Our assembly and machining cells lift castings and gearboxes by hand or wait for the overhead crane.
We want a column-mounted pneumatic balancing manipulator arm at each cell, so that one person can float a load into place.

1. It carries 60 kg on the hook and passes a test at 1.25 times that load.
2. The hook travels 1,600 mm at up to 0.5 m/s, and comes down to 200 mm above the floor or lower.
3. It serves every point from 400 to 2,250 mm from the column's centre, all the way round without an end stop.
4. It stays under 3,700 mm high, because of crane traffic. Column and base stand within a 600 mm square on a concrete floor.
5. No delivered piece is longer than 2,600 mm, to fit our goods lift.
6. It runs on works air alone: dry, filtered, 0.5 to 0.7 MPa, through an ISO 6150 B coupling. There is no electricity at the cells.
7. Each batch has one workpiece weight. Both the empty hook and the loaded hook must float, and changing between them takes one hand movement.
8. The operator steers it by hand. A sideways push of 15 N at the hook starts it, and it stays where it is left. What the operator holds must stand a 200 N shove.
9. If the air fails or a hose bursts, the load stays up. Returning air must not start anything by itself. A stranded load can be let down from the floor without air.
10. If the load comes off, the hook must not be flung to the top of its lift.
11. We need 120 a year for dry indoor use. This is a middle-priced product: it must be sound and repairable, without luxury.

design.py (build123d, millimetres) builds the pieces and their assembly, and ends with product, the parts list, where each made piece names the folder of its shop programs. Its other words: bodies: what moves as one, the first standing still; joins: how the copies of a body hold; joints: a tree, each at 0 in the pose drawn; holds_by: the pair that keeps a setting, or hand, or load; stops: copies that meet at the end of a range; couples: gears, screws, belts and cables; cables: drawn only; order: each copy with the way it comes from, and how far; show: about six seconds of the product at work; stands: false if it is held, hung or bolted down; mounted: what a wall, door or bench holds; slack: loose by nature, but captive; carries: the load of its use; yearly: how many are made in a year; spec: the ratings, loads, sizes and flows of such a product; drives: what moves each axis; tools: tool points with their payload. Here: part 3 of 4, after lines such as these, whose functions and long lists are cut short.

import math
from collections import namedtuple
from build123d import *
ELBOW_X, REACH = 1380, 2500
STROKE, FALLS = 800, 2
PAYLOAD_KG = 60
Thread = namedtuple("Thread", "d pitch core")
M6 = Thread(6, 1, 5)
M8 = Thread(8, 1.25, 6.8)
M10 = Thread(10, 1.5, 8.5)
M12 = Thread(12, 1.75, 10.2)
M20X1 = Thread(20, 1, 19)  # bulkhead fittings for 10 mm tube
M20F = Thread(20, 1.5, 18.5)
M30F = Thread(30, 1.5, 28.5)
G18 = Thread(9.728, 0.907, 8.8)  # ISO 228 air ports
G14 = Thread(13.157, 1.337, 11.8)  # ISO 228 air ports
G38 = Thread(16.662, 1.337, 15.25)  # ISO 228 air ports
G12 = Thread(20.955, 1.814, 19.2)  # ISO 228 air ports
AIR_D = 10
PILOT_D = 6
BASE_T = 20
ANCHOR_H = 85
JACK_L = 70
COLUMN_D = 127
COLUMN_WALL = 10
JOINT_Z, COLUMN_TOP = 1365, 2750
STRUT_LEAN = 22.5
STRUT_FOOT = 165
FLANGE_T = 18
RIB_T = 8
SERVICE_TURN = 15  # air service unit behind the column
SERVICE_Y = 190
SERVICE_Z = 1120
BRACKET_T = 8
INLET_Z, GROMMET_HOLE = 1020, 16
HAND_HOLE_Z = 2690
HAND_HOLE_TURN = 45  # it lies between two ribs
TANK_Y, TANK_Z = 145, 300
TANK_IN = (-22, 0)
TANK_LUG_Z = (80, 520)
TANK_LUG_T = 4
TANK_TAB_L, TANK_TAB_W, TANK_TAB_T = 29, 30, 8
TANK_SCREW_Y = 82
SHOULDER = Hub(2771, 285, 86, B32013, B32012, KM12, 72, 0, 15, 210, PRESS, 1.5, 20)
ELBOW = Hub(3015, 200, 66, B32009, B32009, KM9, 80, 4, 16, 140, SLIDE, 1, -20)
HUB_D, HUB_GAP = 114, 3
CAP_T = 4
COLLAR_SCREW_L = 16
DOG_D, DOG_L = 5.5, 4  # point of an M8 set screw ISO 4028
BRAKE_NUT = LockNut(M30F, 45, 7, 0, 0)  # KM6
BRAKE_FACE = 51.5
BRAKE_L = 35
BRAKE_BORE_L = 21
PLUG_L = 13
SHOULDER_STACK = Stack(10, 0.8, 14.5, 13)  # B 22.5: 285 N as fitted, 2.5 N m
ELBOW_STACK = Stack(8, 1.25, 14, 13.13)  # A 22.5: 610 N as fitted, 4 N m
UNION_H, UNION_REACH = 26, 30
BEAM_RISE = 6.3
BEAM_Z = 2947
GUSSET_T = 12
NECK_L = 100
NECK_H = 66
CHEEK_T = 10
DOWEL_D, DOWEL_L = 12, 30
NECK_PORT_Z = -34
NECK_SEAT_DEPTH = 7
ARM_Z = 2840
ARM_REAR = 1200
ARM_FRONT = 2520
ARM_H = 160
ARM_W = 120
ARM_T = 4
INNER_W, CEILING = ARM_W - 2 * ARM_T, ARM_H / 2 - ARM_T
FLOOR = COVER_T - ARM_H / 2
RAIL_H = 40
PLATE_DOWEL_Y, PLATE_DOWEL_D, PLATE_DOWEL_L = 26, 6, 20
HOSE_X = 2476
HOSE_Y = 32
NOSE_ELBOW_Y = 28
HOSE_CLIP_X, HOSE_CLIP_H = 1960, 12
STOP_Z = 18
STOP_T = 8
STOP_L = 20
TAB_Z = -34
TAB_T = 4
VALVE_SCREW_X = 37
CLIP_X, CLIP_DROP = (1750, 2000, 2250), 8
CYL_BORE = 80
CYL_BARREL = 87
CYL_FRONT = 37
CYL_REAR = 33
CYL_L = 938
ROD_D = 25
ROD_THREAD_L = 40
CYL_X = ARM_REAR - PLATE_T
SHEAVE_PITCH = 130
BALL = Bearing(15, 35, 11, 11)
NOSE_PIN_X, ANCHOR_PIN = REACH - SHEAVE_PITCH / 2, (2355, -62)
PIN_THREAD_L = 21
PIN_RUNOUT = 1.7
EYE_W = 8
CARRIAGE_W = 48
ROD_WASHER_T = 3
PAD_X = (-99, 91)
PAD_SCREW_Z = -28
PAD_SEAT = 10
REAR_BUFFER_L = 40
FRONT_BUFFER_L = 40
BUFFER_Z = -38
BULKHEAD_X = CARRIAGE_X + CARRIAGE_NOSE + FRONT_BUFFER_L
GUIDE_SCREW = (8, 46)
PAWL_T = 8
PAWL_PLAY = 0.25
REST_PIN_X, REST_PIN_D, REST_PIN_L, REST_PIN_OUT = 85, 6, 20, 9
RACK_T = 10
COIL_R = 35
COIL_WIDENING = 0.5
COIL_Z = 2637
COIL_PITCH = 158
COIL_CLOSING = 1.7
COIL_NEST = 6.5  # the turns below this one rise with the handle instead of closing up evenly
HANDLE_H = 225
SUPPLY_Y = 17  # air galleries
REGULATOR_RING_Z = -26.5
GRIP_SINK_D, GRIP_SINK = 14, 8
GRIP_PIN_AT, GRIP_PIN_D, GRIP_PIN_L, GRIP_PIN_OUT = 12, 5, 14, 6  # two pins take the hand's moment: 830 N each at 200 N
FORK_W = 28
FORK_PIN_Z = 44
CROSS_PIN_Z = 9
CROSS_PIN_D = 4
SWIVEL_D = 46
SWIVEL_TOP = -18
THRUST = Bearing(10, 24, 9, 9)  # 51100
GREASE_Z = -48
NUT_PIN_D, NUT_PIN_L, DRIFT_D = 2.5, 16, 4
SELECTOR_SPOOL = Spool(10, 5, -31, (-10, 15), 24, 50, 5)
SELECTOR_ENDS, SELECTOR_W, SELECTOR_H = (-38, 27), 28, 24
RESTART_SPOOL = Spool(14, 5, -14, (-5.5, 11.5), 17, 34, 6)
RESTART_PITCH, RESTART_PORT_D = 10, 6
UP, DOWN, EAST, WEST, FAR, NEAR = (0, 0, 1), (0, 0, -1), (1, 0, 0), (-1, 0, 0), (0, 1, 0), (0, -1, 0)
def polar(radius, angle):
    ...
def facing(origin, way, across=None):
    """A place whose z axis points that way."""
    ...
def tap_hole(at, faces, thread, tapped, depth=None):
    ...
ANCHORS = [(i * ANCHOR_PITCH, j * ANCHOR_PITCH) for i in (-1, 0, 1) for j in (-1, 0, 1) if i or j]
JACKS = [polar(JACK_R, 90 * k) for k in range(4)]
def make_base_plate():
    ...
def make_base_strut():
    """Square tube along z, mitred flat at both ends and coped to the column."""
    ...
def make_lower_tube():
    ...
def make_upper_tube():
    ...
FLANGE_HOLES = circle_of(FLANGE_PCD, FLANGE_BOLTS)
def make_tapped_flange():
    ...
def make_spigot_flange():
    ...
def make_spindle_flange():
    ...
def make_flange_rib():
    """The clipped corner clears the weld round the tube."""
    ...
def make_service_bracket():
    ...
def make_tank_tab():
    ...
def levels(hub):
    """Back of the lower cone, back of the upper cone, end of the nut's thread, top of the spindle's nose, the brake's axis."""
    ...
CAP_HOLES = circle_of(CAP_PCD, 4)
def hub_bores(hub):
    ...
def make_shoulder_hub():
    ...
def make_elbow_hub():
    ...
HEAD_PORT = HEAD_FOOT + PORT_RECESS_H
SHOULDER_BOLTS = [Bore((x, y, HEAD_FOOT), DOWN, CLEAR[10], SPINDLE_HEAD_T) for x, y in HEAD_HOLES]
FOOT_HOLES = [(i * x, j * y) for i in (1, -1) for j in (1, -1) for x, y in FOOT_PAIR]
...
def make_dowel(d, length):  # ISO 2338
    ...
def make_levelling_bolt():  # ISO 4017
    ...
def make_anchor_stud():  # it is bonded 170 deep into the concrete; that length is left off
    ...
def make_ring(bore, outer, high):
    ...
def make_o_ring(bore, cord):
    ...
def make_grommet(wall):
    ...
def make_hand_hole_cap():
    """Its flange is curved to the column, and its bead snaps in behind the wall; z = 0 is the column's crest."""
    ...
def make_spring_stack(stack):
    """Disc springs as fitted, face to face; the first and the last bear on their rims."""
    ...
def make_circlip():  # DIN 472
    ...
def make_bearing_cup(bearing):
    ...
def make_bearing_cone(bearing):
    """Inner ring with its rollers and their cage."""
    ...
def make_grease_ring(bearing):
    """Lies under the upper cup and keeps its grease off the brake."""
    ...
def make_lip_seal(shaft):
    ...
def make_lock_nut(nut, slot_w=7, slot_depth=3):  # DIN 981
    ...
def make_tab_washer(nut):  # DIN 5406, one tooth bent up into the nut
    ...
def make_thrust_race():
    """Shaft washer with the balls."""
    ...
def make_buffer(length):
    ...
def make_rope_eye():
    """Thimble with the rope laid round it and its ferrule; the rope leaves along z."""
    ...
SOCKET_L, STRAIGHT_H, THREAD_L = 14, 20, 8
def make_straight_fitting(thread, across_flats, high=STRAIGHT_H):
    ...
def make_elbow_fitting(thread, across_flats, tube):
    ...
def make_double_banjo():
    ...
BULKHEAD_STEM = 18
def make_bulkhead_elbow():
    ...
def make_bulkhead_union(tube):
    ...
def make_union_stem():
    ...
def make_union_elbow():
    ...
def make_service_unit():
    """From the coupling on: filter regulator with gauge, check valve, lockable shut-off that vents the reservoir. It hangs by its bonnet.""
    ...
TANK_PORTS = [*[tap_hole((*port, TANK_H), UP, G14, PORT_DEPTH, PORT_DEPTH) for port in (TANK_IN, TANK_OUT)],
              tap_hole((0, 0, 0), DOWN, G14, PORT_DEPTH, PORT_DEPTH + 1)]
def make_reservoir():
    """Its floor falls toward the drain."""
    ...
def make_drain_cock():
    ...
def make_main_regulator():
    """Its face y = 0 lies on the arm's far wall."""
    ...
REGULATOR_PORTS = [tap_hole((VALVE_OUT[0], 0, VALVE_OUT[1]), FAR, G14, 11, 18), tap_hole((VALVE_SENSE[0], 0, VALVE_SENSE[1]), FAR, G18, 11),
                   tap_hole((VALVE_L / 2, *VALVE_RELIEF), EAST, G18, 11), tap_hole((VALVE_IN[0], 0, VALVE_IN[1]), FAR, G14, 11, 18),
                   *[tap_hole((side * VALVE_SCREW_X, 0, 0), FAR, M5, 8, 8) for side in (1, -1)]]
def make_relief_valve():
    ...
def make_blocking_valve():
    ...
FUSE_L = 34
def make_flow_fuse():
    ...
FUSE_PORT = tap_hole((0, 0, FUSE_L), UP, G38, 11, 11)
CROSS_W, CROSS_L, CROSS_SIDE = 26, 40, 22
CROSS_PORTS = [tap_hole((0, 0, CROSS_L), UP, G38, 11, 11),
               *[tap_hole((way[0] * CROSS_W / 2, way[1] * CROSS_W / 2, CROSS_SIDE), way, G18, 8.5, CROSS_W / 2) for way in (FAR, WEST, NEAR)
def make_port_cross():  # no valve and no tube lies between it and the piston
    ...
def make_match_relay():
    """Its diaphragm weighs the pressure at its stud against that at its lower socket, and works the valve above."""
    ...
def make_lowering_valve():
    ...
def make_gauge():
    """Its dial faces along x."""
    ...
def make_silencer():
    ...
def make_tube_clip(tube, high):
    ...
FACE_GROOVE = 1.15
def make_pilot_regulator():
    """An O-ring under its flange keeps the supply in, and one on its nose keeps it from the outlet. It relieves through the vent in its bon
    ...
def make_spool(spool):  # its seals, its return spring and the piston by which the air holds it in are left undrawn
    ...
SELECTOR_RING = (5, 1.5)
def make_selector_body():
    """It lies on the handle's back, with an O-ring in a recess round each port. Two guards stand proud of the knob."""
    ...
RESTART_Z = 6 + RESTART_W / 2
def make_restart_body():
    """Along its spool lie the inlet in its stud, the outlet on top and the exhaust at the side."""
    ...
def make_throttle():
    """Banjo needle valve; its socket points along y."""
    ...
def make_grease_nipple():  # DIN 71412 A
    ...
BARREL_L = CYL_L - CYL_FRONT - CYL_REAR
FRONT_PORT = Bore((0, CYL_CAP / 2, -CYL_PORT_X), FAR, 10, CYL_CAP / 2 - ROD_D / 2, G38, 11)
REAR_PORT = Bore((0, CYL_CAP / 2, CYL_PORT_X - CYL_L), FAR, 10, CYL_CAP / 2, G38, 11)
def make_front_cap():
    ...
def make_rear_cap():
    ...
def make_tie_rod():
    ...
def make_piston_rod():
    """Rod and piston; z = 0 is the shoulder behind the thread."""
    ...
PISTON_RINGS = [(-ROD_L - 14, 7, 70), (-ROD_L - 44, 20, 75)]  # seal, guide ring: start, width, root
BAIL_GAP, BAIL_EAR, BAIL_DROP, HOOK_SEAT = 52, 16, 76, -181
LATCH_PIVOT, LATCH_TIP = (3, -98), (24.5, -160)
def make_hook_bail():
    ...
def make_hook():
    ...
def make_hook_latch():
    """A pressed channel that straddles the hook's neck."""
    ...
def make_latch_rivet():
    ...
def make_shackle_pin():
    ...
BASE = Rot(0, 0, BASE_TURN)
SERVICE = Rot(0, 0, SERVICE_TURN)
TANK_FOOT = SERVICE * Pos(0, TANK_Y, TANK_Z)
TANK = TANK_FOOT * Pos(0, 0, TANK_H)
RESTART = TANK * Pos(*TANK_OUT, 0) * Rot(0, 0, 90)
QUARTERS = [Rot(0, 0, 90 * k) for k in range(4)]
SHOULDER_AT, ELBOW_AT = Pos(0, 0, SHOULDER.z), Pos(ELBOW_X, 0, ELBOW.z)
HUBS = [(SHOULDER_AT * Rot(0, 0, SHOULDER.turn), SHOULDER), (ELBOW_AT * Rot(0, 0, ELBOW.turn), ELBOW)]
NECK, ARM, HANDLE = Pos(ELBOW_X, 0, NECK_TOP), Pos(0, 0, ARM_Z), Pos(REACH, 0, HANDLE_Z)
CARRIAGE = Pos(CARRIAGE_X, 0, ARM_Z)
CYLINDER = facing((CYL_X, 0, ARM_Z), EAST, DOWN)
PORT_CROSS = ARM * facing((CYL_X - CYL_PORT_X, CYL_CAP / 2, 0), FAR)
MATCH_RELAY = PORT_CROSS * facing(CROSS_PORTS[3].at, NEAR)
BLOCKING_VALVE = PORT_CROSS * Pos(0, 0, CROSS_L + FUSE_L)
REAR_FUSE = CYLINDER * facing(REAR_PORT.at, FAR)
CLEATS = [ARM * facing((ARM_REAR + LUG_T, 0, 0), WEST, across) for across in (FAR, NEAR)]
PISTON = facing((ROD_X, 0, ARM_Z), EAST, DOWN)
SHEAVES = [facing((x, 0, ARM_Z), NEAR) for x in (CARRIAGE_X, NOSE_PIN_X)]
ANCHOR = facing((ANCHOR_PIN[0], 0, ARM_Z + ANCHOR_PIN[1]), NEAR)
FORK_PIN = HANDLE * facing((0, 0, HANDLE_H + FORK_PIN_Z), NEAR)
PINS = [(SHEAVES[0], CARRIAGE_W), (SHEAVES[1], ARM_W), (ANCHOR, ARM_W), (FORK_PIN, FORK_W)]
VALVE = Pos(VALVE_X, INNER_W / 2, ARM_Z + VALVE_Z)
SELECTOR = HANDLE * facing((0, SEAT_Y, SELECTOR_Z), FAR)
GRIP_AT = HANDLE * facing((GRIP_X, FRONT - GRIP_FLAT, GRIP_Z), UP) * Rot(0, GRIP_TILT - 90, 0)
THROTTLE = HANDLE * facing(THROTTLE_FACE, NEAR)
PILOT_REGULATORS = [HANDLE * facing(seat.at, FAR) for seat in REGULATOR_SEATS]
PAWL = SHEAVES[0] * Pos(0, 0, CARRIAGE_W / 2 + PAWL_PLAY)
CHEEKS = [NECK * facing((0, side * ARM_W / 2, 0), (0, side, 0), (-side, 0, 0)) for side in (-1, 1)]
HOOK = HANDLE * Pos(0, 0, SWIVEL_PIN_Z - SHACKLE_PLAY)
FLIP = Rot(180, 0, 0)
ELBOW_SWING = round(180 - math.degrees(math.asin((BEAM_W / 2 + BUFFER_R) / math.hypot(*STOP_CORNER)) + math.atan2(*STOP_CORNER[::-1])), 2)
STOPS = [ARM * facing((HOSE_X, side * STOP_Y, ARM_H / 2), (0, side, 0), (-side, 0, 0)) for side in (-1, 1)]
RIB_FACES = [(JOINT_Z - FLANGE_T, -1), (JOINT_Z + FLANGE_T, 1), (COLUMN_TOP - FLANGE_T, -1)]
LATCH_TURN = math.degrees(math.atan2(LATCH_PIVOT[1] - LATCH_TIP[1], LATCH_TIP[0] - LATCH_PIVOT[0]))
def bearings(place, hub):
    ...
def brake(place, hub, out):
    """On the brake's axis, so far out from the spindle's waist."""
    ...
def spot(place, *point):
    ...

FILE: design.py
if __name__ == "__main__":
    flange_rib, base_strut, tapped_flange, hub_cap = make_flange_rib(), make_base_strut(), make_tapped_flange(), make_hub_cap()
    tank_tab, end_cleat, guide_rail, hose_tab = make_tank_tab(), make_end_cleat(), make_guide_rail(), make_hose_tab()
    slide_pad, sheave = make_slide_pad(), make_sheave()
    brake_screw, brake_nut, nose_pin, buffer_tab = make_brake_screw(), make_lock_nut(BRAKE_NUT, 5, 2), make_nose_pin(), make_buffer_tab()
    neck_dowel, elbow_buffer, selector_ring = make_dowel(DOWEL_D, DOWEL_L), make_buffer(STOP_L), make_o_ring(*SELECTOR_RING)
    plate_dowel = make_dowel(PLATE_DOWEL_D, PLATE_DOWEL_L)
    nose_ring, flange_ring = make_o_ring(11, 1.5), make_o_ring(21, 1.5)
    nose_spacer, anchor_spacer, carriage_spacer = make_nose_spacer(), make_anchor_spacer(), make_carriage_spacer()
    anchor_stud, anchor_washer, anchor_nut, levelling_bolt = make_anchor_stud(), make_ring(22, 60, 4), make_nut(20, 30, 18), make_levelling_bolt()
    flange_bolt, head_screw, foot_screw, cheek_screw, cylinder_screw = (make_cap_screw(*size)
        for size in ((12, 35), (10, 40), (8, 80), (12, 25), (10, 30)))
    plate_screw, pad_screw, tank_screw = make_cap_screw(8, 20), make_cap_screw(5, 20), make_cap_screw(8, 12)
    small_screw, cover_screw, valve_screw, guide_screw = (make_button_screw(*size) for size in ((4, 10), (4, 8), (5, 10), (5, 16)))
    small_plug, pipe_plug = make_set_screw(8, 8), make_set_screw(G14.d, 10)
    selector_screw, grip_pin = make_cap_screw(4, 30), make_ring(3, GRIP_PIN_D, GRIP_PIN_L)
    fitting_nut, pin_nut, pin_washer = make_nut(20, 24, 5), make_nut(12, 18, 10.8, 3.6), make_ring(13, 24, 2.5)
    elbow_cup, elbow_cone = make_bearing_cup(ELBOW.bearing), make_bearing_cone(ELBOW.bearing)
    inner_ring, outer_ring, circlip = make_ring(BALL.d, 21.4, BALL.width), make_ring(21.5, BALL.outer, BALL.width), make_circlip()
    collar_screw, rope_eye, tie_rod, tube_clip = make_dog_screw(COLLAR_SCREW_L), make_rope_eye(), make_tie_rod(), make_tube_clip(PILOT_D, CLIP_DROP)
    union_stem, union_elbow, flow_fuse = make_union_stem(), make_union_elbow(), make_flow_fuse()
    straight_fitting, pilot_regulator = make_straight_fitting(G14, 17), make_pilot_regulator()

    assembly = Compound(children=[
        BASE * make_base_plate(),  # Base plate-1
        SERVICE * Pos(0, 0, BASE_T) * make_lower_tube(),  # Lower tube-1
        *[turn * Pos(STRUT_FOOT, 0, BASE_T) * Rot(0, -STRUT_LEAN, 0) * base_strut for turn in QUARTERS],  # Base strut
        *[Pos(0, 0, z - FLANGE_T) * tapped_flange for z in (JOINT_Z, COLUMN_TOP)],  # Tapped flange
        Pos(0, 0, JOINT_Z) * make_spigot_flange(),  # Spigot flange-1
        Rot(0, 0, HAND_HOLE_TURN) * Pos(0, 0, JOINT_Z + FLANGE_T) * make_upper_tube(),  # Upper tube-1
        *[turn * facing((COLUMN_D / 2, way * RIB_T / 2, z), (0, -way, 0)) * flange_rib for z, way in RIB_FACES for turn in QUARTERS],  # Flange rib
        SERVICE * Pos(0, 0, SERVICE_Z) * make_service_bracket(),  # Service bracket-1
        *[SERVICE * facing((-TANK_TAB_T / 2, COLUMN_D / 2, TANK_Z + z), EAST) * tank_tab for z in TANK_LUG_Z],  # Tank tab
        *[BASE * Pos(x, y, 0) * anchor_stud for x, y in ANCHORS],  # Anchor stud
        *[BASE * Pos(x, y, BASE_T) * anchor_washer for x, y in ANCHORS],  # Anchor washer
        *[BASE * Pos(x, y, BASE_T + 4) * anchor_nut for x, y in ANCHORS],  # Anchor nut
        *[BASE * Pos(x, y, JACK_L) * levelling_bolt for x, y in JACKS],  # Levelling bolt
        *[Pos(x, y, z + FLANGE_T) * flange_bolt for z in (JOINT_Z, COLUMN_TOP) for x, y in FLANGE_HOLES],  # Flange bolt
        SERVICE * Pos(0, SERVICE_Y, SERVICE_Z) * make_service_unit(),  # Service unit-1
        SERVICE * Pos(0, SERVICE_Y, SERVICE_Z + BRACKET_T) * make_nut(30, 36, 8),  # Panel nut-1
        SERVICE * facing((0, COLUMN_D / 2, INLET_Z), FAR) * make_grommet(COLUMN_WALL + 1),  # Column grommet-1
        Rot(0, 0, HAND_HOLE_TURN) * facing((0, COLUMN_D / 2, HAND_HOLE_Z), FAR) * make_hand_hole_cap(),  # Hand hole cap-1
        TANK_FOOT * make_reservoir(),  # Reservoir-1
        TANK_FOOT * facing((0, 0, 0), DOWN, WEST) * make_drain_cock(),  # Drain cock-1
        *[SERVICE * facing((TANK_TAB_T / 2 + TANK_LUG_T, TANK_SCREW_Y, TANK_Z + z), EAST) * tank_screw for z in TANK_LUG_Z],  # Tank screw
        TANK * Pos(*TANK_IN, 0) * straight_fitting,  # Straight fitting-1
        RESTART * make_restart_body(),  # Restart body-1
        RESTART * Pos(RESTART_PITCH - RESTART_SPOOL.stroke, 0, RESTART_Z) * make_spool(RESTART_SPOOL),  # Restart spool-1

        Pos(0, 0, COLUMN_TOP) * make_spindle_flange(),  # Spindle flange-1
        SHOULDER_AT * make_shoulder_spindle(),  # Shoulder spindle-1
        *[SHOULDER_AT * facing(bore.at, DOWN) * head_screw for bore in SHOULDER_BOLTS],  # Head screw
        SHOULDER_AT * facing((0, 0, HEAD_PORT), DOWN) * make_straight_fitting(G12, 24),  # Spindle fitting-1
        HUBS[0][0] * make_shoulder_hub(),  # Shoulder hub-1
        bearings(*HUBS[0])[0] * make_bearing_cup(SHOULDER.foot),  # Shoulder foot cup-1
        bearings(*HUBS[0])[0] * make_bearing_cone(SHOULDER.foot),  # Shoulder foot cone-1
        bearings(*HUBS[0])[1] * make_bearing_cup(SHOULDER.bearing),  # Shoulder cup-1
        bearings(*HUBS[0])[1] * make_bearing_cone(SHOULDER.bearing),  # Shoulder cone-1
        bearings(*HUBS[0])[1] * make_grease_ring(SHOULDER.bearing),  # Shoulder grease ring-1
        SHOULDER_AT * Pos(0, 0, SHOULDER.seal) * make_lip_seal(SHOULDER.land),  # Shoulder seal-1
        SHOULDER_AT * Pos(0, 0, levels(SHOULDER)[1]) * make_tab_washer(SHOULDER.nut),  # Shoulder tab washer-1
        SHOULDER_AT * Pos(0, 0, levels(SHOULDER)[1] + SHOULDER.nut.washer) * make_lock_nut(SHOULDER.nut),  # Shoulder nut-1
        Pos(0, 0, BEAM_Z) * Rot(0, -BEAM_RISE, 0) * make_inner_beam(),  # Inner beam-1
        facing((HUB_D / 2, GUSSET_T / 2, GUSSET_Z), NEAR) * make_beam_gusset(),  # Beam gusset-1
        HUBS[1][0] * make_elbow_hub(),  # Elbow hub-1
        *[place * elbow_cup for place in bearings(*HUBS[1])],  # Elbow cup
        *[place * elbow_cone for place in bearings(*HUBS[1])],  # Elbow cone
        bearings(*HUBS[1])[1] * make_grease_ring(ELBOW.bearing),  # Elbow grease ring-1
        ELBOW_AT * Pos(0, 0, ELBOW.seal) * make_lip_seal(ELBOW.land),  # Elbow seal-1
        ELBOW_AT * make_elbow_spindle(),  # Elbow spindle-1
        ELBOW_AT * Pos(0, 0, levels(ELBOW)[1]) * make_tab_washer(ELBOW.nut),  # Elbow tab washer-1

        ELBOW_AT * Pos(0, 0, levels(ELBOW)[1] + ELBOW.nut.washer) * make_lock_nut(ELBOW.nut),  # Elbow nut-1
        ELBOW_AT * Pos(0, 0, levels(ELBOW)[2]) * make_safety_collar(),  # Safety collar-1
        *[ELBOW_AT * facing(bore.at, bore.faces) * Pos(0, 0, COLLAR_SCREW_L - DOG_L) * collar_screw for bore in COLLAR_SEATS],  # Collar screw
        *[place * Pos(0, 0, hub.length) * hub_cap for place, hub in HUBS],  # Hub cap
        *[place * Pos(x, y, hub.length + CAP_T) * small_screw for place, hub in HUBS for x, y in CAP_HOLES],  # Small screw
        brake(*HUBS[0], 0) * make_shoulder_plug(),  # Shoulder plug-1
        brake(*HUBS[1], 0) * make_elbow_plug(),  # Elbow plug-1
        brake(*HUBS[0], PLUG_L) * make_spring_stack(SHOULDER_STACK),  # Shoulder brake spring-1
        brake(*HUBS[1], PLUG_L) * make_spring_stack(ELBOW_STACK),  # Elbow brake spring-1
        *[brake(*hub, PLUG_L + stack.fitted - BRAKE_BORE_L) * brake_screw for hub, stack in zip(HUBS, (SHOULDER_STACK, ELBOW_STACK))],  # Brake screw
        *[place * facing((0, BRAKE_FACE, levels(hub)[4]), FAR) * brake_nut for place, hub in HUBS],  # Brake nut
        *[place * Pos(0, 0, levels(hub)[3]) * union_stem for place, hub in HUBS],  # Union stem
        *[place * Pos(0, 0, levels(hub)[3]) * Rot(0, 0, turn - hub.turn) * union_elbow for (place, hub), turn in zip(HUBS, (0, 180))],  # Union elbow

        NECK * make_neck_block(),  # Neck block-1
        NECK * Pos(0, 0, 1 - NECK_SEAT_DEPTH) * make_o_ring(19, 2.5),  # Neck O-ring-1
        *[NECK * facing((x, y, -NECK_H), DOWN) * foot_screw for x, y in FOOT_HOLES],  # Foot screw
        NECK * facing((NECK_L / 2, 0, NECK_PORT_Z), EAST) * straight_fitting,  # Straight fitting-2
        NECK * facing((0, NECK_W / 2, NECK_PORT_Z), FAR) * straight_fitting,  # Straight fitting-3
        CHEEKS[0] * make_neck_cheek(),  # Neck cheek-1
        CHEEKS[1] * make_far_cheek(),  # Far cheek-1
        *[place * Pos(x, z, CHEEK_T) * cheek_screw for place in CHEEKS for x, z in CHEEK_SCREWS],  # Cheek screw
        *[place * Pos(x, z, CHEEK_T - DOWEL_L) * neck_dowel for place in CHEEKS for x, z in CHEEK_DOWELS],  # Neck dowel

        ARM * make_near_arm_half(),  # Near arm half-1
        ARM * make_far_arm_half(),  # Far arm half-1
        ARM * facing((ARM_FRONT - ARM_T, 0, 0), EAST) * make_nose_plate(),  # Nose plate-1
        ARM * facing((BULKHEAD_X, 0, 0), EAST) * make_bulkhead(),  # Bulkhead-1
        *[place * end_cleat for place in CLEATS],  # End cleat
        *[place * Pos(CLEAT_DOWEL_HOLE.at) * Pos(0, 0, -PLATE_DOWEL_L / 2) * plate_dowel for place in CLEATS],  # Plate dowel
        *[ARM * Pos(RAIL_MID, 0, FLOOR + RAIL_H / 2) * turn * facing((0, -INNER_W / 2, 0), FAR) * guide_rail for turn in QUARTERS[::2]],  # Guide rail
        ARM * facing((RACK_X, (RACK_T - PAWL_T - CARRIAGE_W) / 2 - PAWL_PLAY, 0), NEAR) * make_catch_rack(),  # Catch rack-1
        *[ARM * Pos(HOSE_X, 0, TAB_Z) * turn * Pos(0, -HOSE_Y, 0) * Rot(0, 0, 180) * hose_tab for turn in QUARTERS[::2]],  # Hose tab
        *[place * buffer_tab for place in STOPS],  # Buffer tab
        *[place * Pos(0, STOP_Z, STOP_T) * elbow_buffer for place in STOPS],  # Elbow buffer
        ARM * Pos(0, 0, -ARM_H / 2) * make_bottom_cover(),  # Bottom cover-1
        *[ARM * facing((x, y, -ARM_H / 2), DOWN) * cover_screw for x, y in COVER_HOLES],  # Cover screw
        ARM * facing((ARM_REAR, 0, 0), WEST, NEAR) * make_cylinder_plate(),  # Cylinder plate-1
        *[ARM * facing((CYL_X + PLATE_SINK, y, z), WEST) * plate_screw for y, z in LUG_SCREWS],  # Plate screw
        *[ARM * facing((ARM_REAR, y, z), EAST) * cylinder_screw for y, z in CYL_SCREWS],  # Cylinder screw
        CYLINDER * make_front_cap(),  # Front cap-1
        CYLINDER * make_rear_cap(),  # Rear cap-1
        CYLINDER * Pos(0, 0, CYL_REAR - CYL_L) * make_ring(CYL_BORE, CYL_BARREL, BARREL_L),  # Barrel-1
        *[CYLINDER * Pos(x, y, -CYL_FRONT - BARREL_L / 2) * tie_rod for x, y in CYL_SCREWS],  # Tie rod
        PISTON * make_piston_rod(),  # Piston rod-1
        PISTON * Pos(0, 0, PISTON_RINGS[0][0]) * make_ring(PISTON_RINGS[0][2], CYL_BORE, PISTON_RINGS[0][1]),  # Piston seal-1
        PISTON * Pos(0, 0, PISTON_RINGS[1][0]) * make_ring(PISTON_RINGS[1][2], CYL_BORE - 0.05, PISTON_RINGS[1][1]),  # Guide ring-1
        PORT_CROSS * make_port_cross(),  # Port cross-1
        PORT_CROSS * facing(CROSS_PORTS[1].at, FAR) * make_lowering_valve(),  # Lowering valve-1
        PORT_CROSS * facing(CROSS_PORTS[2].at, WEST) * make_gauge(),  # Cylinder gauge-1
        MATCH_RELAY * make_match_relay(),  # Match relay-1
        *[place * flow_fuse for place in (PORT_CROSS * Pos(0, 0, CROSS_L), REAR_FUSE)],  # Flow fuse
        BLOCKING_VALVE * make_blocking_valve(),  # Blocking valve-1
        REAR_FUSE * Pos(0, 0, FUSE_L) * make_silencer(),  # Silencer-1
        ARM * facing((ARM_REAR, 0, BUFFER_Z), EAST) * make_buffer(REAR_BUFFER_L),  # Rear buffer-1
        ARM * facing((BULKHEAD_X, 0, BUFFER_Z), WEST) * make_buffer(FRONT_BUFFER_L),  # Front buffer-1

        CARRIAGE * make_carriage(),  # Carriage-1
        PISTON * make_rod_sleeve(),  # Rod sleeve-1
        PISTON * Pos(0, 0, SLEEVE_L) * make_ring(21, 37, ROD_WASHER_T),  # Rod washer-1
        PISTON * Pos(0, 0, SLEEVE_L + ROD_WASHER_T) * make_nut(20, 30, 10),  # Rod nut-1
        PAWL * make_catch_pawl(),  # Catch pawl-1
        SHEAVES[0] * Pos(0, 0, CARRIAGE_W / 2 + BUSH_L) * FLIP * make_pawl_bush(),  # Pawl bush-1
        SHEAVES[0] * Pos(REST_PIN_X, REST_PIN_Z, CARRIAGE_W / 2 + REST_PIN_OUT - REST_PIN_L) * make_ring(3.6, REST_PIN_D, REST_PIN_L),  # Rest pin-1
        *[CARRIAGE * facing((x, side * CARRIAGE_W / 2, 0), (0, side, 0), (-side, 0, 0)) * slide_pad for side in (-1, 1) for x in PAD_X],  # Slide pad
        *[CARRIAGE * facing((x, side * (CARRIAGE_W / 2 + PAD_SEAT), PAD_SCREW_Z), (0, side, 0)) * pad_screw for side in (-1, 1) for x, at in PAD_SCREWS if at == side],  # Pad screw
        *[place * sheave for place in SHEAVES],  # Sheave
        *[place * Pos(0, 0, z) * outer_ring for place in SHEAVES for z in (-BALL.width, 0)],  # Outer ring
        *[place * Pos(0, 0, z) * inner_ring for place in SHEAVES for z in (-BALL.width, 0)],  # Inner ring
        *[place * Pos(0, 0, BALL.width) * circlip for place in SHEAVES],  # Circlip
        *[SHEAVES[0] * turn * Pos(0, 0, BALL.width) * carriage_spacer for turn in (Location(), FLIP)],  # Carriage spacer
        *[SHEAVES[1] * turn * Pos(0, 0, BALL.width) * nose_spacer for turn in (Location(), FLIP)],  # Nose spacer
        *[ANCHOR * turn * Pos(0, 0, EYE_W / 2) * anchor_spacer for turn in (Location(), FLIP)],  # Anchor spacer
        SHEAVES[0] * Pos(0, 0, CARRIAGE_W / 2 + BUSH_L) * make_carriage_pin(),  # Carriage pin-1
        *[place * Pos(0, 0, ARM_W / 2) * nose_pin for place in (SHEAVES[1], ANCHOR)],  # Nose pin
        FORK_PIN * Pos(0, 0, FORK_W / 2) * make_fork_pin(),  # Fork pin-1
        *[place * FLIP * Pos(0, 0, grip / 2) * pin_washer for place, grip in PINS],  # Pin washer
        *[place * FLIP * Pos(0, 0, grip / 2 + 2.5) * pin_nut for place, grip in PINS],  # Pin nut
        ARM * facing((ANCHOR_PIN[0], 0, ANCHOR_PIN[1]), WEST, UP) * rope_eye,  # Rope eye-1
        HANDLE * Pos(0, 0, HANDLE_H + FORK_PIN_Z) * rope_eye,  # Rope eye-2
        SHEAVES[1] * make_rope_guide(),  # Rope guide-1
        *[ARM * facing((ARM_FRONT, side * GUIDE_SCREW[0], GUIDE_SCREW[1]), EAST) * guide_screw for side in (1, -1)],  # Guide screw

        VALVE * make_main_regulator(),  # Main regulator-1
        VALVE * facing(REGULATOR_PORTS[0].at, FAR, WEST) * make_double_banjo(),  # Outlet banjo-1
        VALVE * facing(REGULATOR_PORTS[1].at, FAR, WEST) * make_elbow_fitting(G18, 13, PILOT_D),  # Sensing elbow-1
        VALVE * facing(REGULATOR_PORTS[2].at, EAST) * make_relief_valve(),  # Relief valve-1
        *[VALVE * facing((side * VALVE_SCREW_X, ARM_T, 0), FAR) * valve_screw for side in (1, -1)],  # Valve screw
        VALVE * facing(REGULATOR_PORTS[3].at, FAR) * straight_fitting,  # Straight fitting-4
        ARM * Pos(HOSE_CLIP_X, -NOSE_ELBOW_Y, ARM_H / 2) * make_tube_clip(AIR_D, HOSE_CLIP_H),  # Hose clip-1
        *[ARM * facing((x, HOSE_Y, CEILING), DOWN) * tube_clip for x in CLIP_X],  # Tube clip
        ARM * facing((HOSE_X, -NOSE_ELBOW_Y, ARM_H / 2), UP, WEST) * make_bulkhead_elbow(),  # Nose elbow-1
        ARM * facing((HOSE_X, -HOSE_Y, TAB_Z), DOWN) * make_bulkhead_union(AIR_D),  # Supply union-1
        ARM * facing((HOSE_X, HOSE_Y, TAB_Z), DOWN) * make_bulkhead_union(PILOT_D),  # Pilot union-1
        ARM * facing((HOSE_X, -NOSE_ELBOW_Y, CEILING), DOWN) * fitting_nut,  # Fitting nut-1
        *[ARM * Pos(HOSE_X, side * HOSE_Y, TAB_Z + TAB_T) * fitting_nut for side in (-1, 1)],  # Fitting nut

        HANDLE * make_handle_body(),  # Handle body-1
        *[HANDLE * facing(bore.at, bore.faces) * small_plug for bore in CROSS_GALLERIES + FRONT_GALLERIES],  # Small plug
        *[HANDLE * facing(bore.at, bore.faces) * pipe_plug for bore in LONG_GALLERIES],  # Pipe plug
        *[place * pilot_regulator for place in PILOT_REGULATORS],  # Pilot regulator
        *[place * Pos(0, 0, REGULATOR_RING_Z) * nose_ring for place in PILOT_REGULATORS],  # Regulator nose ring
        *[place * Pos(0, 0, FACE_GROOVE / 2) * flange_ring for place in PILOT_REGULATORS],  # Regulator flange ring
        SELECTOR * make_selector_body(),  # Selector body-1
        SELECTOR * Pos(0, 0, SELECTOR_H / 2) * make_spool(SELECTOR_SPOOL),  # Selector spool-1
        *[SELECTOR * Pos(x, 0, FACE_GROOVE / 2) * selector_ring for x in SELECTOR_PORTS],  # Selector O-ring
        *[SELECTOR * Pos(x, y, SELECTOR_H) * selector_screw for x, y in SELECTOR_SCREWS],  # Selector screw
        GRIP_AT * make_grip(),  # Grip-1
        *[HANDLE * facing(bore.at, NEAR) * Pos(0, 0, GRIP_PIN_OUT - GRIP_PIN_L) * grip_pin for bore in GRIP_PIN_HOLES],  # Grip pin
        GRIP_AT * facing(GRIP_COUNTERBORE.at, NEAR) * Pos(0, 0, -GRIP_SINK) * make_cap_screw(8, 25),  # Grip screw-1
        HANDLE * Pos(SUPPLY_X, SUPPLY_Y, HANDLE_H) * straight_fitting,  # Straight fitting-5
        THROTTLE * make_throttle(),  # Throttle-1
        HANDLE * make_load_rod(),  # Load rod-1
        HANDLE * Pos(0, 0, HANDLE_H) * make_rope_fork(),  # Rope fork-1
        HANDLE * facing((-15, 0, HANDLE_H + CROSS_PIN_Z), EAST) * make_ring(2.4, CROSS_PIN_D, 30),  # Cross pin-1
        HANDLE * FLIP * pin_nut,  # Handle nut-1
        HANDLE * Pos(0, 0, SWIVEL_TOP) * make_swivel_body(),  # Swivel body-1
        HANDLE * Pos(0, 0, THRUST_Z) * make_thrust_race(),  # Thrust race-1
        HANDLE * Pos(0, 0, THRUST_Z + THRUST.width - 2.6) * make_ring(THRUST.d + 1, THRUST.outer, 2.6),  # Thrust washer-1
        HANDLE * Pos(0, 0, THRUST_Z) * FLIP * make_castle_nut(),  # Swivel nut-1
        HANDLE * facing((0, -NUT_PIN_L / 2, GREASE_Z), FAR) * make_ring(1.5, NUT_PIN_D, NUT_PIN_L),  # Nut pin-1
        HANDLE * facing((0, -SWIVEL_D / 2, GREASE_Z), NEAR) * make_grease_nipple(),  # Grease nipple-1
        HOOK * make_hook_bail(),  # Hook bail-1
        HOOK * make_hook(),  # Hook-1
        HOOK * Pos(LATCH_PIVOT[0], 0, LATCH_PIVOT[1]) * Rot(0, LATCH_TURN, 0) * make_hook_latch(),  # Hook latch-1
        HOOK * facing((LATCH_PIVOT[0], 0, LATCH_PIVOT[1]), NEAR) * make_latch_rivet(),  # Latch rivet-1
        HOOK * facing((BAIL_GAP / 2 + BAIL_EAR, 0, 0), EAST) * make_shackle_pin(),  # Shackle pin-1
    ])


# ======== Product

YELLOW, DARK, ORANGE, SCARLET, RED, SLATE, FITTING = "#e2d200 paint", "#59523f paint", "#e8701f plastic", "#e04a28 plastic", "#d2431c paint", "#5f7480 paint", "#d9d6cc plastic"
S235, S355, C45, ALLOY, FREE, LIGHT = "mild steel S235", "structural steel S355", "steel C45", "alloy steel 42CrMo4", "free-cutting steel 11SMnPb30", "aluminium 6061-T6"
CYLINDER_NAME = "low-friction pneumatic cylinder ISO 15552, 80 x 810, 1 MPa"
SELECTOR_NAME = "3/2 push-pull sub-base valve with guarded knob, 4 mm, held in by air, springs out under 0.25 MPa"
RESTART_NAME = "3/2 manual-reset valve G1/4 with push-pull knob, held in by air, springs out and vents under 0.4 MPa"
REGULATOR_NAME = "relieving precision cartridge regulator M20 x 1.5 with vented bonnet and locking knob, 0.01 to 0.4 MPa within 0.002"
HOOK_NAME = "forged safety hook with bail and latch, 0.5 t"


def made(name, material, finish, **more):
    return {name: {"folder": name.lower().replace(" ", "_"), "material": material, "finish": finish, **more}}


def unit(what, material, finish, grams, *threads, **more):
    return {"bought": what, "material": material, "finish": finish, "grams": grams, **({"threads": list(threads)} if threads else {}), **more}


def male(thread, start, end):
    return {"male": True, "d": thread.d, "pitch": thread.pitch, "from": [0, 0, start], "to": [0, 0, end]}


def female(bore):
    return {"male": False, "d": bore.thread.d, "pitch": bore.thread.pitch, "from": list(bore.at),
            "to": [a - bore.tapped * f for a, f in zip(bore.at, bore.faces)]}


def pin_thread(grip):
    return male(M12, -grip - PIN_RUNOUT, -grip - PIN_THREAD_L)


def through(thread, high):
    return female(tap_hole((0, 0, high), UP, thread, high))


def copies(name, *numbers):
    """copies("Pin", 3) gives the first three, copies("Pin", 3, 5) the third to the fifth."""
    first, last = numbers if len(numbers) == 2 else (1, numbers[0])
    return [f"{name}-{k}" for k in range(first, last + 1)]


def put(names, way=None, travel=None, **more):
    step = {"put": [names] if isinstance(names, str) else names, **more}
    return {**step, "from": [round(v, 4) for v in way], "travel": travel} if way else step


def at(body, place, point, way):
    """A point of a tube or rope, and the way it runs there."""
    return [body, spot(place, *point), [round(v, 4) for v in Vector(way).normalized()]]


def tube(d, *points, finish=ORANGE):
    return {"d": d, "finish": finish, "through": list(points)}


def round_sheave(body, x, angles):
    return [at(body, ARM, (x + polar(SHEAVE_PITCH / 2, a)[0], 0, polar(SHEAVE_PITCH / 2, a)[1]), (polar(1, a)[1], 0, -polar(1, a)[0]))
            for a in angles]


def air(inlet, outlet, bore, **valves):
    return {"of": "air", "bar": 7, "in": inlet, "out": outlet, "bore": bore, **valves}


def hoist(stroke):
    """The piston drawn in so far, and the sheaves as the rope turns them."""
    turn = 360 * stroke / (math.pi * SHEAVE_PITCH)
    return {"piston": stroke, "carriage sheave": round(turn), "nose sheave": round(FALLS * turn)}


def coil(shift, first, last):
    """One tube of the twin recoil hose, round the rope from turn to turn. Its lower half rises with the handle and nests in the upper."""
    points = []
    for k in range(round(4 * first), round(4 * last) + 1):
        t = k / 4
        x, y = polar(COIL_R + COIL_WIDENING * t, -360 * t)
        way = (math.tau * y, -math.tau * x, 2 * COIL_CLOSING * t - COIL_PITCH)
        z = COIL_Z + shift - COIL_PITCH * t + COIL_CLOSING * t * t
        if t == COIL_NEST:
            points += [at("outer arm", WORLD, (REACH + x, y, z + 2), DOWN), at("handle", WORLD, (REACH + x, y, z - 2), DOWN)]
        else:
            points.append(at("outer arm" if t < COIL_NEST else "handle", WORLD, (REACH + x, y, z), way))
    return points


WORLD = Location()
PORT = male(G14, 0, -THREAD_L)
OUTWARD = [(*polar(1, 90 * k), 0) for k in range(4)]
CARTRIDGE = ("Pilot regulator", "Regulator nose ring", "Regulator flange ring")
BESIDE = (*polar(1, SERVICE_TURN), 0)
BEHIND = [(*polar(1, 90 + turn), 0) for turn in (SERVICE_TURN, HAND_HOLE_TURN)]
UNION_Z = [hub.z + levels(hub)[3] + UNION_H for hub in (SHOULDER, ELBOW)]
ROPE_EXIT = [REACH, 0, ARM_Z - 60]
PULL = math.pi / 4 * (CYL_BORE**2 - ROD_D**2)  # newtons for each MPa on the rod side

product = {
    "name": "Column-mounted pneumatic rope balancer, 60 kg",
    "yearly": 120,
    "pieces": {
        **made("Base plate", S235, YELLOW), **made("Base strut", S235, YELLOW), **made("Lower tube", S355, YELLOW),
        **made("Upper tube", S355, YELLOW),
        **made("Tapped flange", S355, YELLOW), **made("Spigot flange", S355, YELLOW), **made("Flange rib", S235, YELLOW),
        **made("Service bracket", S235, YELLOW), **made("Tank tab", S235, YELLOW),
        **made("Spindle flange", S355, DARK),
        **made("Shoulder spindle", ALLOY, "steel", threads=[male(SHOULDER.nut.thread, *levels(SHOULDER)[1:3])]),
        **made("Elbow spindle", ALLOY, "steel", threads=[male(ELBOW.nut.thread, *levels(ELBOW)[1:3])]),
        **made("Shoulder hub", S355, YELLOW, threads=[female(hub_bores(SHOULDER)[-1])]),
        **made("Elbow hub", S355, YELLOW, threads=[female(hub_bores(ELBOW)[-1])]),
        **made("Inner beam", S355, YELLOW), **made("Beam gusset", S235, YELLOW),
        **made("Hub cap", LIGHT, DARK), **made("Safety collar", C45, "blackened steel"),
        **made("Brake screw", FREE, "zinc steel", threads=[male(M30F, 0, BRAKE_L)]),
        **made("Shoulder plug", "phenolic laminate", "#7a4a22 plastic"), **made("Elbow plug", "phenolic laminate", "#7a4a22 plastic"),
        **made("Neck block", S355, YELLOW), **made("Neck cheek", S235, YELLOW), **made("Far cheek", S235, YELLOW),
        **made("Near arm half", S235, YELLOW), **made("Far arm half", S235, YELLOW), **made("Nose plate", S235, YELLOW),
        **made("Bulkhead", S235, YELLOW), **made("End cleat", S235, YELLOW),
        **made("Guide rail", S235, YELLOW), **made("Hose tab", S235, YELLOW), **made("Bottom cover", S235, YELLOW),
        **made("Buffer tab", S235, YELLOW), **made("Cylinder plate", S235, "zinc steel"),
        **made("Carriage", LIGHT, "aluminium"), **made("Slide pad", "acetal (POM)", "white plastic"),
        **made("Rope guide", "acetal (POM)", "#d8d2a0 plastic"),
        **made("Sheave", C45, "blackened steel"),
        **made("Nose pin", C45, "blackened steel", threads=[pin_thread(ARM_W)]),
        **made("Carriage pin", C45, "blackened steel", threads=[pin_thread(CARRIAGE_GRIP)]),
        **made("Fork pin", C45, "zinc steel", threads=[pin_thread(FORK_W)]),
        **made("Nose spacer", S235, "zinc steel"), **made("Anchor spacer", S235, "zinc steel"), **made("Carriage spacer", S235, "zinc steel"),
        **made("Handle body", LIGHT, SLATE), **made("Grip", LIGHT, "#4d6070 paint"), **made("Swivel body", C45, "#f0e460 paint"),
        **made("Load rod", C45, "zinc steel", threads=[male(M12, HANDLE_H - 6, ROD_TOP), male(M12, 6, ROD_STEP), male(M10, THRUST_Z, ROD_TIP)]),
        **made("Rope fork", C45, "zinc steel", threads=[female(FORK_TAP)]),
        **made("Rod sleeve", C45, "blackened steel"), **made("Pawl bush", C45, "blackened steel"),
        **made("Catch pawl", "wear steel 450 HB", "blackened steel"), **made("Catch rack", "wear steel 450 HB", YELLOW),

        "Anchor stud": unit("chemical anchor stud M20", "steel", "#77756a paint", 210, male(Thread(20, 2.5, 17.5), ANCHOR_H, 0)),
        "Anchor washer": unit("large washer ISO 7093, 20 mm", "steel", "zinc steel", 77), "Anchor nut": {"bought": "ISO4032 M20"},
        "Levelling bolt": {"bought": "ISO4017 M16x70", "finish": DARK}, "Flange bolt": {"bought": "ISO4762 M12x35", "finish": "blackened steel"},
        "Head screw": {"bought": "ISO4762 M10x40"}, "Foot screw": {"bought": "ISO4762 M8x80"},
        "Cheek screw": {"bought": "ISO4762 M12x25", "finish": "blackened steel"}, "Cylinder screw": {"bought": "ISO4762 M10x30"},
        "Plate screw": {"bought": "ISO4762 M8x20"}, "Tank screw": {"bought": "ISO4762 M8x12"}, "Neck dowel": {"bought": "ISO2338 12x30"},
        "Pad screw": {"bought": "ISO4762 M5x20"}, "Small screw": {"bought": "ISO7380 M4x10", "finish": "blackened steel"},
        "Cover screw": {"bought": "ISO7380 M4x8"},
        "Valve screw": {"bought": "ISO7380 M5x10"}, "Guide screw": {"bought": "ISO7380 M5x16"},
        "Small plug": {"bought": "ISO4026 M8x8", "finish": "zinc steel"}, "Plate dowel": {"bought": "ISO2338 6x20"},
        "Grip screw": {"bought": "ISO4762 M8x25", "finish": "zinc steel"}, "Selector screw": {"bought": "ISO4762 M4x30", "finish": "zinc steel"},
        "Pipe plug": unit("pipe plug DIN 906 G1/4", "brass", "nickel", 8, male(G14, 0, -10)),
        "Rod nut": {"bought": "ISO4035 M20x1.5"}, "Rod washer": {"bought": "ISO7089 M20"},
        "Fitting nut": unit("bulkhead fitting's lock nut M20 x 1, 24 across flats", "brass", "nickel", 8, through(M20X1, 5)),
        "Handle nut": {"bought": "ISO7040 M12", "finish": "blackened steel"},
        "Pin nut": {"bought": "ISO7040 M12"}, "Pin washer": {"bought": "ISO7089 M12"},
        "Swivel nut": unit("castle nut DIN 935 M10, class 8", "steel", "zinc steel", 12, through(M10, 8)),
        "Nut pin": unit("spring pin ISO 8752, 2.5 x 16", "spring steel", "blackened steel", 0.4),
        "Rest pin": unit("spring pin ISO 8752, 6 x 20", "spring steel", "blackened steel", 3),
        "Panel nut": unit("panel nut M30 x 1.5", "aluminium", "black plastic", 9, through(M30F, 8)),
        "Collar screw": unit("dog-point set screw ISO 4028, 8 x 16, with locking patch", "steel", "blackened steel", 4, male(M8, 0, DOG_L - COLLAR_SCREW_L)),
        "Brake nut": unit("lock nut KM6, M30 x 1.5", "steel", "zinc steel", 43, through(M30F, BRAKE_NUT.width)),
        "Shoulder brake spring": unit(f"stack of 10 disc springs DIN 2093 B 22.5, free {SHOULDER_STACK.free} mm", "spring steel", "blackened steel", 19),
        "Elbow brake spring": unit(f"stack of 8 disc springs DIN 2093 A 22.5, free {ELBOW_STACK.free} mm", "spring steel", "blackened steel", 23),
        "Hand hole cap": unit("snap-in cap for a 50 mm hole in round tube", "LDPE", "#e2d200 plastic", 6),
        "Grip pin": unit("spring pin ISO 8752, 5 x 14", "spring steel", "blackened steel", 1.4),
        "Cross pin": unit("spring pin ISO 8752, 4 x 30", "spring steel", "blackened steel", 2),
        "Circlip": unit("circlip DIN 472, 35 x 1.5", "spring steel", "blackened steel", 3, flexible=True),
        "Neck O-ring": {"bought": "ORING 19x2.5", "material": "rubber NBR"},
        "Column grommet": unit("rubber grommet 16 x 11", "rubber NBR", "black rubber", 2),
        "Grease nipple": unit("grease nipple DIN 71412 A M6", "steel", "brass", 3, male(M6, 0, -6)),

        "Shoulder foot cup": unit("tapered roller bearing 32013 X", "bearing steel 100Cr6", "steel", 200),
        "Shoulder foot cone": unit("tapered roller bearing 32013 X", "bearing steel 100Cr6", "steel", 430),
        "Shoulder cup": unit("tapered roller bearing 32012 X", "bearing steel 100Cr6", "steel", 190),
        "Shoulder cone": unit("tapered roller bearing 32012 X", "bearing steel 100Cr6", "steel", 400),
        "Elbow cup": unit("tapered roller bearing 32009 X", "bearing steel 100Cr6", "steel", 110),
        "Elbow cone": unit("tapered roller bearing 32009 X", "bearing steel 100Cr6", "steel", 230),
        "Shoulder grease ring": unit("grease retaining ring for 32012 X", "steel", "zinc steel", 9),
        "Elbow grease ring": unit("grease retaining ring for 32009 X", "steel", "zinc steel", 6),
        "Shoulder seal": unit("shaft seal DIN 3760 A, 72 x 100 x 10", "rubber NBR", "black rubber", 60),
        "Elbow seal": unit("shaft seal DIN 3760 A, 80 x 100 x 10", "rubber NBR", "black rubber", 45),
        "Shoulder nut": unit("lock nut KM12, M60 x 2", "steel", "steel", 170, through(SHOULDER.nut.thread, SHOULDER.nut.width)),
        "Shoulder tab washer": unit("tab washer MB12", "steel", "steel", 25),
        "Elbow nut": unit("lock nut KM9, M45 x 1.5", "steel", "steel", 120, through(ELBOW.nut.thread, ELBOW.nut.width)),
        "Elbow tab washer": unit("tab washer MB9", "steel", "steel", 15),
        "Outer ring": {"bought": "BEARING 6202"}, "Inner ring": {"bought": "BEARING 6202"},
        "Thrust race": unit("thrust ball bearing 51100", "bearing steel 100Cr6", "steel", 12),
        "Thrust washer": unit("thrust ball bearing 51100", "bearing steel 100Cr6", "steel", 8),

        "Front cap": unit(CYLINDER_NAME, "aluminium", "#766c58 paint", 900, female(FRONT_PORT),
                          *[female(tap_hole((x, y, 0), UP, M10, 20)) for x, y in CYL_SCREWS]),
        "Rear cap": unit(CYLINDER_NAME, "aluminium", "#6a6140 paint", 700, female(REAR_PORT)),

        "Barrel": unit(CYLINDER_NAME, "aluminium", "#e4e0d4 paint", 2150), "Tie rod": unit(CYLINDER_NAME, "steel", "#c2b562 paint", 550),
        "Piston rod": unit(CYLINDER_NAME, "steel", "chrome", 4100, male(M20F, ROD_THREAD_L, 0)),
        "Piston seal": unit(CYLINDER_NAME, "rubber NBR", "black rubber", 10), "Guide ring": unit(CYLINDER_NAME, "PTFE", "white plastic", 25),
        "Rear buffer": unit("polyurethane buffer 25 x 40, 90 Shore A, with M6 stud", "TPU", "#b5762e plastic", 27, male(M6, 0, -STOP_T)),
        "Front buffer": unit("polyurethane buffer 25 x 40, 90 Shore A, with M6 stud", "TPU", "#b5762e plastic", 27, male(M6, 0, -STOP_T)),
        "Elbow buffer": unit("polyurethane buffer 25 x 20, 70 Shore A, with M6 stud", "TPU", "#b9ae5a plastic", 16, male(M6, 0, -STOP_T)),
        "Rope eye": unit("thimble eye DIN 6899 with ferrule EN 13411-3, swaged on the 5 mm 7 x 19 rope", "steel", "zinc steel", 35),

        "Service unit": unit("filter regulator 40 micron with gauge, check valve and lockable 3/2 shut-off valve, 0.7 MPa", "aluminium",
                             "#c9c9c4 paint", 620, male(M30F, 18, 0)),
        "Reservoir": unit("air reservoir 4 litres, 1 MPa, with lugs and drain port", "aluminium", "aluminium", 1650, *map(female, TANK_PORTS)),
        "Drain cock": unit("drain cock G1/4", "brass", "nickel", 50, PORT),
        "Straight fitting": unit("push-in fitting G1/4, 10 mm, with inner hexagon", "brass", "nickel", 22, PORT),
        "Spindle fitting": unit("push-in fitting G1/2, 10 mm", "brass", "nickel", 45, male(G12, 0, -THREAD_L)),
        "Union stem": unit("rotary air union G1/4, 10 mm elbow", "brass", "nickel", 18, PORT),
        "Union elbow": unit("rotary air union G1/4, 10 mm elbow", "brass", FITTING, 45),
        "Main regulator": unit("pilot-operated precision pressure regulator, relieving, 0.8 MPa", "aluminium", "#c9c9c4 paint", 380,
                               *map(female, REGULATOR_PORTS)),
        "Relief valve": unit("relief valve G1/8, set to 0.4 MPa", "brass", "brass", 30, male(G18, 0, -THREAD_L)),
        "Blocking valve": unit("pilot-operated blocking valve G3/8, shuts under 0.35 MPa", "brass", "nickel", 140, male(G38, 0, -THREAD_L)),
        "Flow fuse": unit("excess-flow valve G3/8, shuts at 150 Nl/min into the open, 300 at 0.3 MPa", "brass", "nickel", 75, male(G38, 0, -THREAD_L), female(FUSE_PORT)),
        "Port cross": unit("port adaptor G3/8 with three G1/8 side ports", "brass", "nickel", 170, male(G38, 0, -THREAD_L), *map(female, CROSS_PORTS)),
        "Match relay": unit("snap-acting 3/2 differential pressure relay G1/8, passes under 0.01 MPa of difference, vents over 0.04", "aluminium",
                            "#c9c9c4 paint", 110, male(G18, 0, -THREAD_L)),
        "Restart body": unit(RESTART_NAME, "aluminium", "#c9c9c4 paint", 85, PORT), "Restart spool": unit(RESTART_NAME, "aluminium", "#2f6fb0 paint", 14),
        "Lowering valve": unit("push-button bleed valve G1/8, 1 mm orifice", "brass", "nickel", 25, male(G18, 0, -THREAD_L)),
        "Cylinder gauge": unit("pressure gauge 40 mm, 0 to 0.6 MPa, G1/8 below", "brass", "black plastic", 60, male(G18, 0, -THREAD_L)),
        "Silencer": unit("filter silencer G3/8", "brass", "bronze", 30, male(G38, 0, -THREAD_L)),
        "Outlet banjo": unit("push-in double banjo G1/4, 10 and 6 mm", "brass", FITTING, 55, PORT),
        "Sensing elbow": unit("push-in swivel elbow G1/8, 6 mm", "brass", FITTING, 15, male(G18, 0, -THREAD_L)),
        "Nose elbow": unit("push-in bulkhead elbow M20 x 1, 10 mm", "brass", "#b9ae5a paint", 65, male(M20X1, 0, -BULKHEAD_STEM)),
        "Supply union": unit("push-in bulkhead union M20 x 1, 10 mm", "brass", "nickel", 55, male(M20X1, 0, -BULKHEAD_STEM)),
        "Pilot union": unit("push-in bulkhead reducer M20 x 1, 10 to 6 mm", "brass", "nickel", 60, male(M20X1, 0, -BULKHEAD_STEM)),
        "Tube clip": unit("self-adhesive tube clip, 6 mm", "PA6", "white plastic", 2),
        "Hose clip": unit("self-adhesive tube clip, 10 mm", "PA6", "black plastic", 3),
        "Pilot regulator": unit(REGULATOR_NAME, "brass", "nickel", 110, male(M20F, 0, -9)),
        "Regulator nose ring": unit(REGULATOR_NAME, "rubber NBR", "black rubber", 0.1),
        "Regulator flange ring": unit(REGULATOR_NAME, "rubber NBR", "black rubber", 0.2),
        "Selector body": unit(SELECTOR_NAME, "aluminium", "#c9c9c4 paint", 110), "Selector spool": unit(SELECTOR_NAME, "aluminium", "black paint", 14),
        "Selector O-ring": unit(SELECTOR_NAME, "rubber NBR", "black rubber", 0.05),
        "Throttle": unit("banjo needle valve G1/4 with 18 mm sealing ring, 10 mm, throttles both ways", "brass", "brass", 120, PORT),

        "Hook bail": unit(HOOK_NAME, "steel", RED, 400, female(tap_hole((-BAIL_GAP / 2, 0, 0), EAST, M12, BAIL_EAR))),
        "Hook": unit(HOOK_NAME, "steel", RED, 420), "Hook latch": unit(HOOK_NAME, "steel", "zinc steel", 20),
        "Latch rivet": unit(HOOK_NAME, "steel", "blackened steel", 6),
        "Shackle pin": unit("shackle screw pin 12 x 84", "steel", RED, 80, male(M12, -BAIL_GAP - BAIL_EAR, -BAIL_GAP - 2 * BAIL_EAR)),
    },
    "bodies": {
        "column": ["Base plate-1"],
        "restart knob": ["Restart spool-1"],
        "inner arm": ["Inner beam-1", "Beam gusset-1", "Shoulder foot cup-1", "Elbow cup-2",
                      *[f"{joint} {piece}-1" for joint in ("Shoulder", "Elbow") for piece in ("hub", "cup", "seal", "grease ring", "plug", "brake spring")],
                      *copies("Small screw", 8), *[copy for name in ("Hub cap", "Brake screw", "Brake nut", "Union elbow") for copy in copies(name, 2)]],
        "outer arm": ["Elbow spindle-1", "Elbow tab washer-1", "Elbow nut-1", "Safety collar-1", "Union stem-2", "Neck block-1", "Neck O-ring-1",
                      "Neck cheek-1", "Far cheek-1", "Near arm half-1", "Far arm half-1", "Nose plate-1", "Bulkhead-1", "Catch rack-1", "Bottom cover-1",
                      "Cylinder plate-1", "Front cap-1", "Rear cap-1", "Barrel-1", "Port cross-1", "Lowering valve-1", "Cylinder gauge-1",
                      "Match relay-1", "Blocking valve-1", "Silencer-1", "Rear buffer-1", "Front buffer-1",
                      "Rope eye-1", "Rope guide-1", "Main regulator-1", "Outlet banjo-1", "Sensing elbow-1", "Relief valve-1", "Hose clip-1",
                      "Nose elbow-1", "Supply union-1", "Pilot union-1",
                      *copies("Straight fitting", 2, 4), *copies("Inner ring", 3, 4), *copies("Pin washer", 2, 3), *copies("Pin nut", 2, 3),
                      *copies("Tube clip", 3), *copies("Fitting nut", 3),
                      *[copy for name in ("Elbow cone", "Collar screw", "Guide rail", "Hose tab", "Buffer tab", "Elbow buffer", "Flow fuse",
                                          "Nose spacer", "Anchor spacer", "Nose pin", "Guide screw", "Valve screw", "End cleat",
                                          "Plate dowel") for copy in copies(name, 2)],
                      *[copy for name in ("Plate screw", "Cylinder screw", "Tie rod", "Cheek screw", "Neck dowel") for copy in copies(name, 4)],
                      *[copy for name in ("Foot screw", "Cover screw") for copy in copies(name, 8)]],
        "piston": ["Piston rod-1", "Piston seal-1", "Guide ring-1", "Rod sleeve-1", "Rod washer-1", "Rod nut-1", "Carriage-1", "Carriage pin-1",
                   "Pawl bush-1", "Rest pin-1", "Pin washer-1", "Pin nut-1",
                   *copies("Slide pad", 4), *copies("Pad screw", 8), *copies("Inner ring", 2), *copies("Carriage spacer", 2)],
        "pawl": ["Catch pawl-1"],
        "carriage sheave": ["Sheave-1", "Circlip-1", *copies("Outer ring", 2)],
        "nose sheave": ["Sheave-2", "Circlip-2", *copies("Outer ring", 3, 4)],
        "handle": ["Handle body-1", "Rope eye-2", "Fork pin-1", "Pin washer-4", "Pin nut-4", "Selector body-1", "Straight fitting-5",
                   "Throttle-1", "Load rod-1", "Rope fork-1", "Cross pin-1", "Grip-1", "Grip screw-1",
                   "Handle nut-1", "Thrust race-1", "Swivel nut-1", "Nut pin-1", *copies("Small plug", 4), *copies("Pipe plug", 3),
                   *[copy for name in (*CARTRIDGE, "Grip pin", "Selector screw") for copy in copies(name, 2)], *copies("Selector O-ring", 4)],
        "selector knob": ["Selector spool-1"],
        "swivel": ["Swivel body-1", "Thrust washer-1", "Grease nipple-1"],
        "hook": ["Hook bail-1", "Hook-1", "Hook latch-1", "Latch rivet-1", "Shackle pin-1"],
    },
    "joins": [  # MAG welds: a butt seam between the arm's halves, plug welds through the rails' webs, fillets elsewhere
        ["Lower tube-1", "Base plate-1", "weld"], ["Tapped flange-1", "Lower tube-1", "weld"], ["Service bracket-1", "Lower tube-1", "weld"],
        *[[tab, "Lower tube-1", "weld"] for tab in copies("Tank tab", 2)],
        ["Spigot flange-1", "Upper tube-1", "weld"], ["Tapped flange-2", "Upper tube-1", "weld"],
        *[[strut, other, "weld"] for strut in copies("Base strut", 4) for other in ("Base plate-1", "Lower tube-1")],
        *[[rib, other, "weld"] for k, pair in enumerate((("Tapped flange-1", "Lower tube-1"), ("Spigot flange-1", "Upper tube-1"),
            ("Tapped flange-2", "Upper tube-1")))
          for rib in copies("Flange rib", 4 * k + 1, 4 * k + 4) for other in pair],
        ["Inner beam-1", "Shoulder hub-1", "weld"], ["Inner beam-1", "Elbow hub-1", "weld"], ["Beam gusset-1", "Shoulder hub-1", "weld"],
        ["Beam gusset-1", "Inner beam-1", "weld"],
        ["Near arm half-1", "Far arm half-1", "weld"], ["Catch rack-1", "Near arm half-1", "weld"],
        *[[copy, "Near arm half-1", "weld"]
          for copy in ("Nose plate-1", "Bulkhead-1", "Neck cheek-1", "End cleat-1", "Guide rail-1", "Hose tab-1", "Buffer tab-1")],
        *[[copy, "Far arm half-1", "weld"]
          for copy in ("Nose plate-1", "Bulkhead-1", "Far cheek-1", "End cleat-2", "Guide rail-2", "Hose tab-2", "Buffer tab-2")],
        *[[f"Shoulder {piece}-1", "Shoulder hub-1", "press"] for piece in ("foot cup", "cup", "seal")],
        *[[f"Elbow {piece}", "Elbow hub-1", "press"] for piece in ("cup-1", "cup-2", "seal-1")],
        ["Shoulder foot cone-1", "Shoulder spindle-1", "press"], ["Shoulder cone-1", "Shoulder spindle-1", "press"],
        ["Elbow cone-1", "Elbow spindle-1", "press"],
        *[[dowel, "Neck block-1", "press"] for dowel in copies("Neck dowel", 4)], ["Rest pin-1", "Carriage-1", "press"],
        ["Thrust race-1", "Load rod-1", "press"],  # a light fit; it lies on the pinned castle nut, which carries the load
        ["Nut pin-1", "Load rod-1", "press"],
        *[[f"Outer ring-{k}", f"Sheave-{(k + 1) // 2}", "press"] for k in range(1, 5)],
        *[[pin, "Handle body-1", "press"] for pin in copies("Grip pin", 2)],
        *[[f"Plate dowel-{k}", f"End cleat-{k}", "press"] for k in (1, 2)],
        ["Cross pin-1", "Rope fork-1", "press"],  # rod and fork are drilled together, once screwed home; each is drilled alone here
        ["Hand hole cap-1", "Upper tube-1", "snap"],
        *[[clip, "Far arm half-1", "glue"] for clip in copies("Tube clip", 3)], ["Hose clip-1", "Near arm half-1", "glue"],
        ["Rope eye-2", "Fork pin-1", "linked"],  # the eye is free to rock on its pin
    ],
    "joints": [
        {"name": "shoulder", "type": "hinge", "on": "column", "moves": "inner arm", "at": spot(SHOULDER_AT, 0, 0, levels(SHOULDER)[4]), "axis": UP,
         "holds_by": ["Shoulder plug-1", "Shoulder spindle-1"]},
        {"name": "elbow", "type": "hinge", "on": "inner arm", "moves": "outer arm", "at": spot(ELBOW_AT, 0, 0, levels(ELBOW)[4]), "axis": UP,
         "range": [-ELBOW_SWING, ELBOW_SWING], "holds_by": ["Elbow plug-1", "Elbow spindle-1"]},
        {"name": "piston", "type": "slide", "on": "outer arm", "moves": "piston", "at": spot(CARRIAGE), "axis": WEST, "range": [0, STROKE]},
        # The pawl is thrown up by its own inertia. It drops out when the pressure is let off and the hook is pulled down.
        {"name": "catch", "type": "hinge", "on": "piston", "moves": "pawl", "at": spot(PAWL, 0, 0, PAWL_T / 2), "axis": NEAR, "range": [0, CATCH_SWING],
         "holds_by": "load"},
        {"name": "carriage sheave", "type": "hinge", "on": "piston", "moves": "carriage sheave", "at": spot(SHEAVES[0]), "axis": NEAR},
        {"name": "nose sheave", "type": "hinge", "on": "outer arm", "moves": "nose sheave", "at": spot(SHEAVES[1]), "axis": NEAR},
        {"name": "lift", "type": "cord", "on": "outer arm", "moves": "handle", "at": ROPE_EXIT, "axis": DOWN, "range": [-FALLS * STROKE, 0]},
        # Pushed in, the selector's knob gives the workpiece's balance; pulled out, the empty hook's. It stays where it is put.
        {"name": "selector", "type": "slide", "on": "handle", "moves": "selector knob", "at": spot(SELECTOR, 0, 0, SELECTOR_H / 2), "axis": WEST,
         "range": [0, SELECTOR_SPOOL.stroke], "holds_by": ["Selector body-1", "Selector spool-1"]},
        {"name": "restart", "type": "slide", "on": "column", "moves": "restart knob", "at": spot(RESTART, RESTART_PITCH, 0, RESTART_Z),
         "axis": BEHIND[0], "range": [0, RESTART_SPOOL.stroke], "holds_by": ["Restart body-1", "Restart spool-1"]},
        {"name": "hook swivel", "type": "hinge", "on": "handle", "moves": "swivel", "at": spot(HANDLE, 0, 0, THRUST_Z), "axis": UP},
        {"name": "hook swing", "type": "hinge", "on": "swivel", "moves": "hook", "at": spot(HOOK), "axis": EAST, "slack": True},
    ],
    "stops": [
        {"joint": "elbow", "at": -ELBOW_SWING, "between": ["Elbow buffer-1", "Inner beam-1"]},
        {"joint": "elbow", "at": ELBOW_SWING, "between": ["Elbow buffer-2", "Inner beam-1"]},
        {"joint": "piston", "at": 0, "between": ["Carriage-1", "Front buffer-1"]},
        {"joint": "piston", "at": STROKE, "between": ["Carriage-1", "Rear buffer-1"]},
        {"joint": "catch", "at": 0, "between": ["Catch pawl-1", "Rest pin-1"]},
        {"joint": "catch", "at": CATCH_SWING, "between": ["Catch pawl-1", "Catch rack-1"]},
        *[{"joint": name.lower(), "at": end, "between": [f"{name} spool-1", f"{name} body-1"]}
          for name, spool in (("Selector", SELECTOR_SPOOL), ("Restart", RESTART_SPOOL)) for end in (0, spool.stroke)],
    ],
    "couples": [{"follows": "lift", "drive": "piston", "ratio": -FALLS, "cable": True}],
    "drives": [{"joint": "piston", "by": ["Barrel-1", "Piston rod-1"], "rated": round(0.35 * PULL), "peak": round(0.4 * PULL), "speed": 250,
                "brake": True}],  # the blocking valve holds the load when the air fails, and the catch holds the piston when the load is lost
    "tools": [{"on": "Hook-1", "at": spot(HOOK, 0, 0, HOOK_SEAT), "payload_kg": PAYLOAD_KG}],
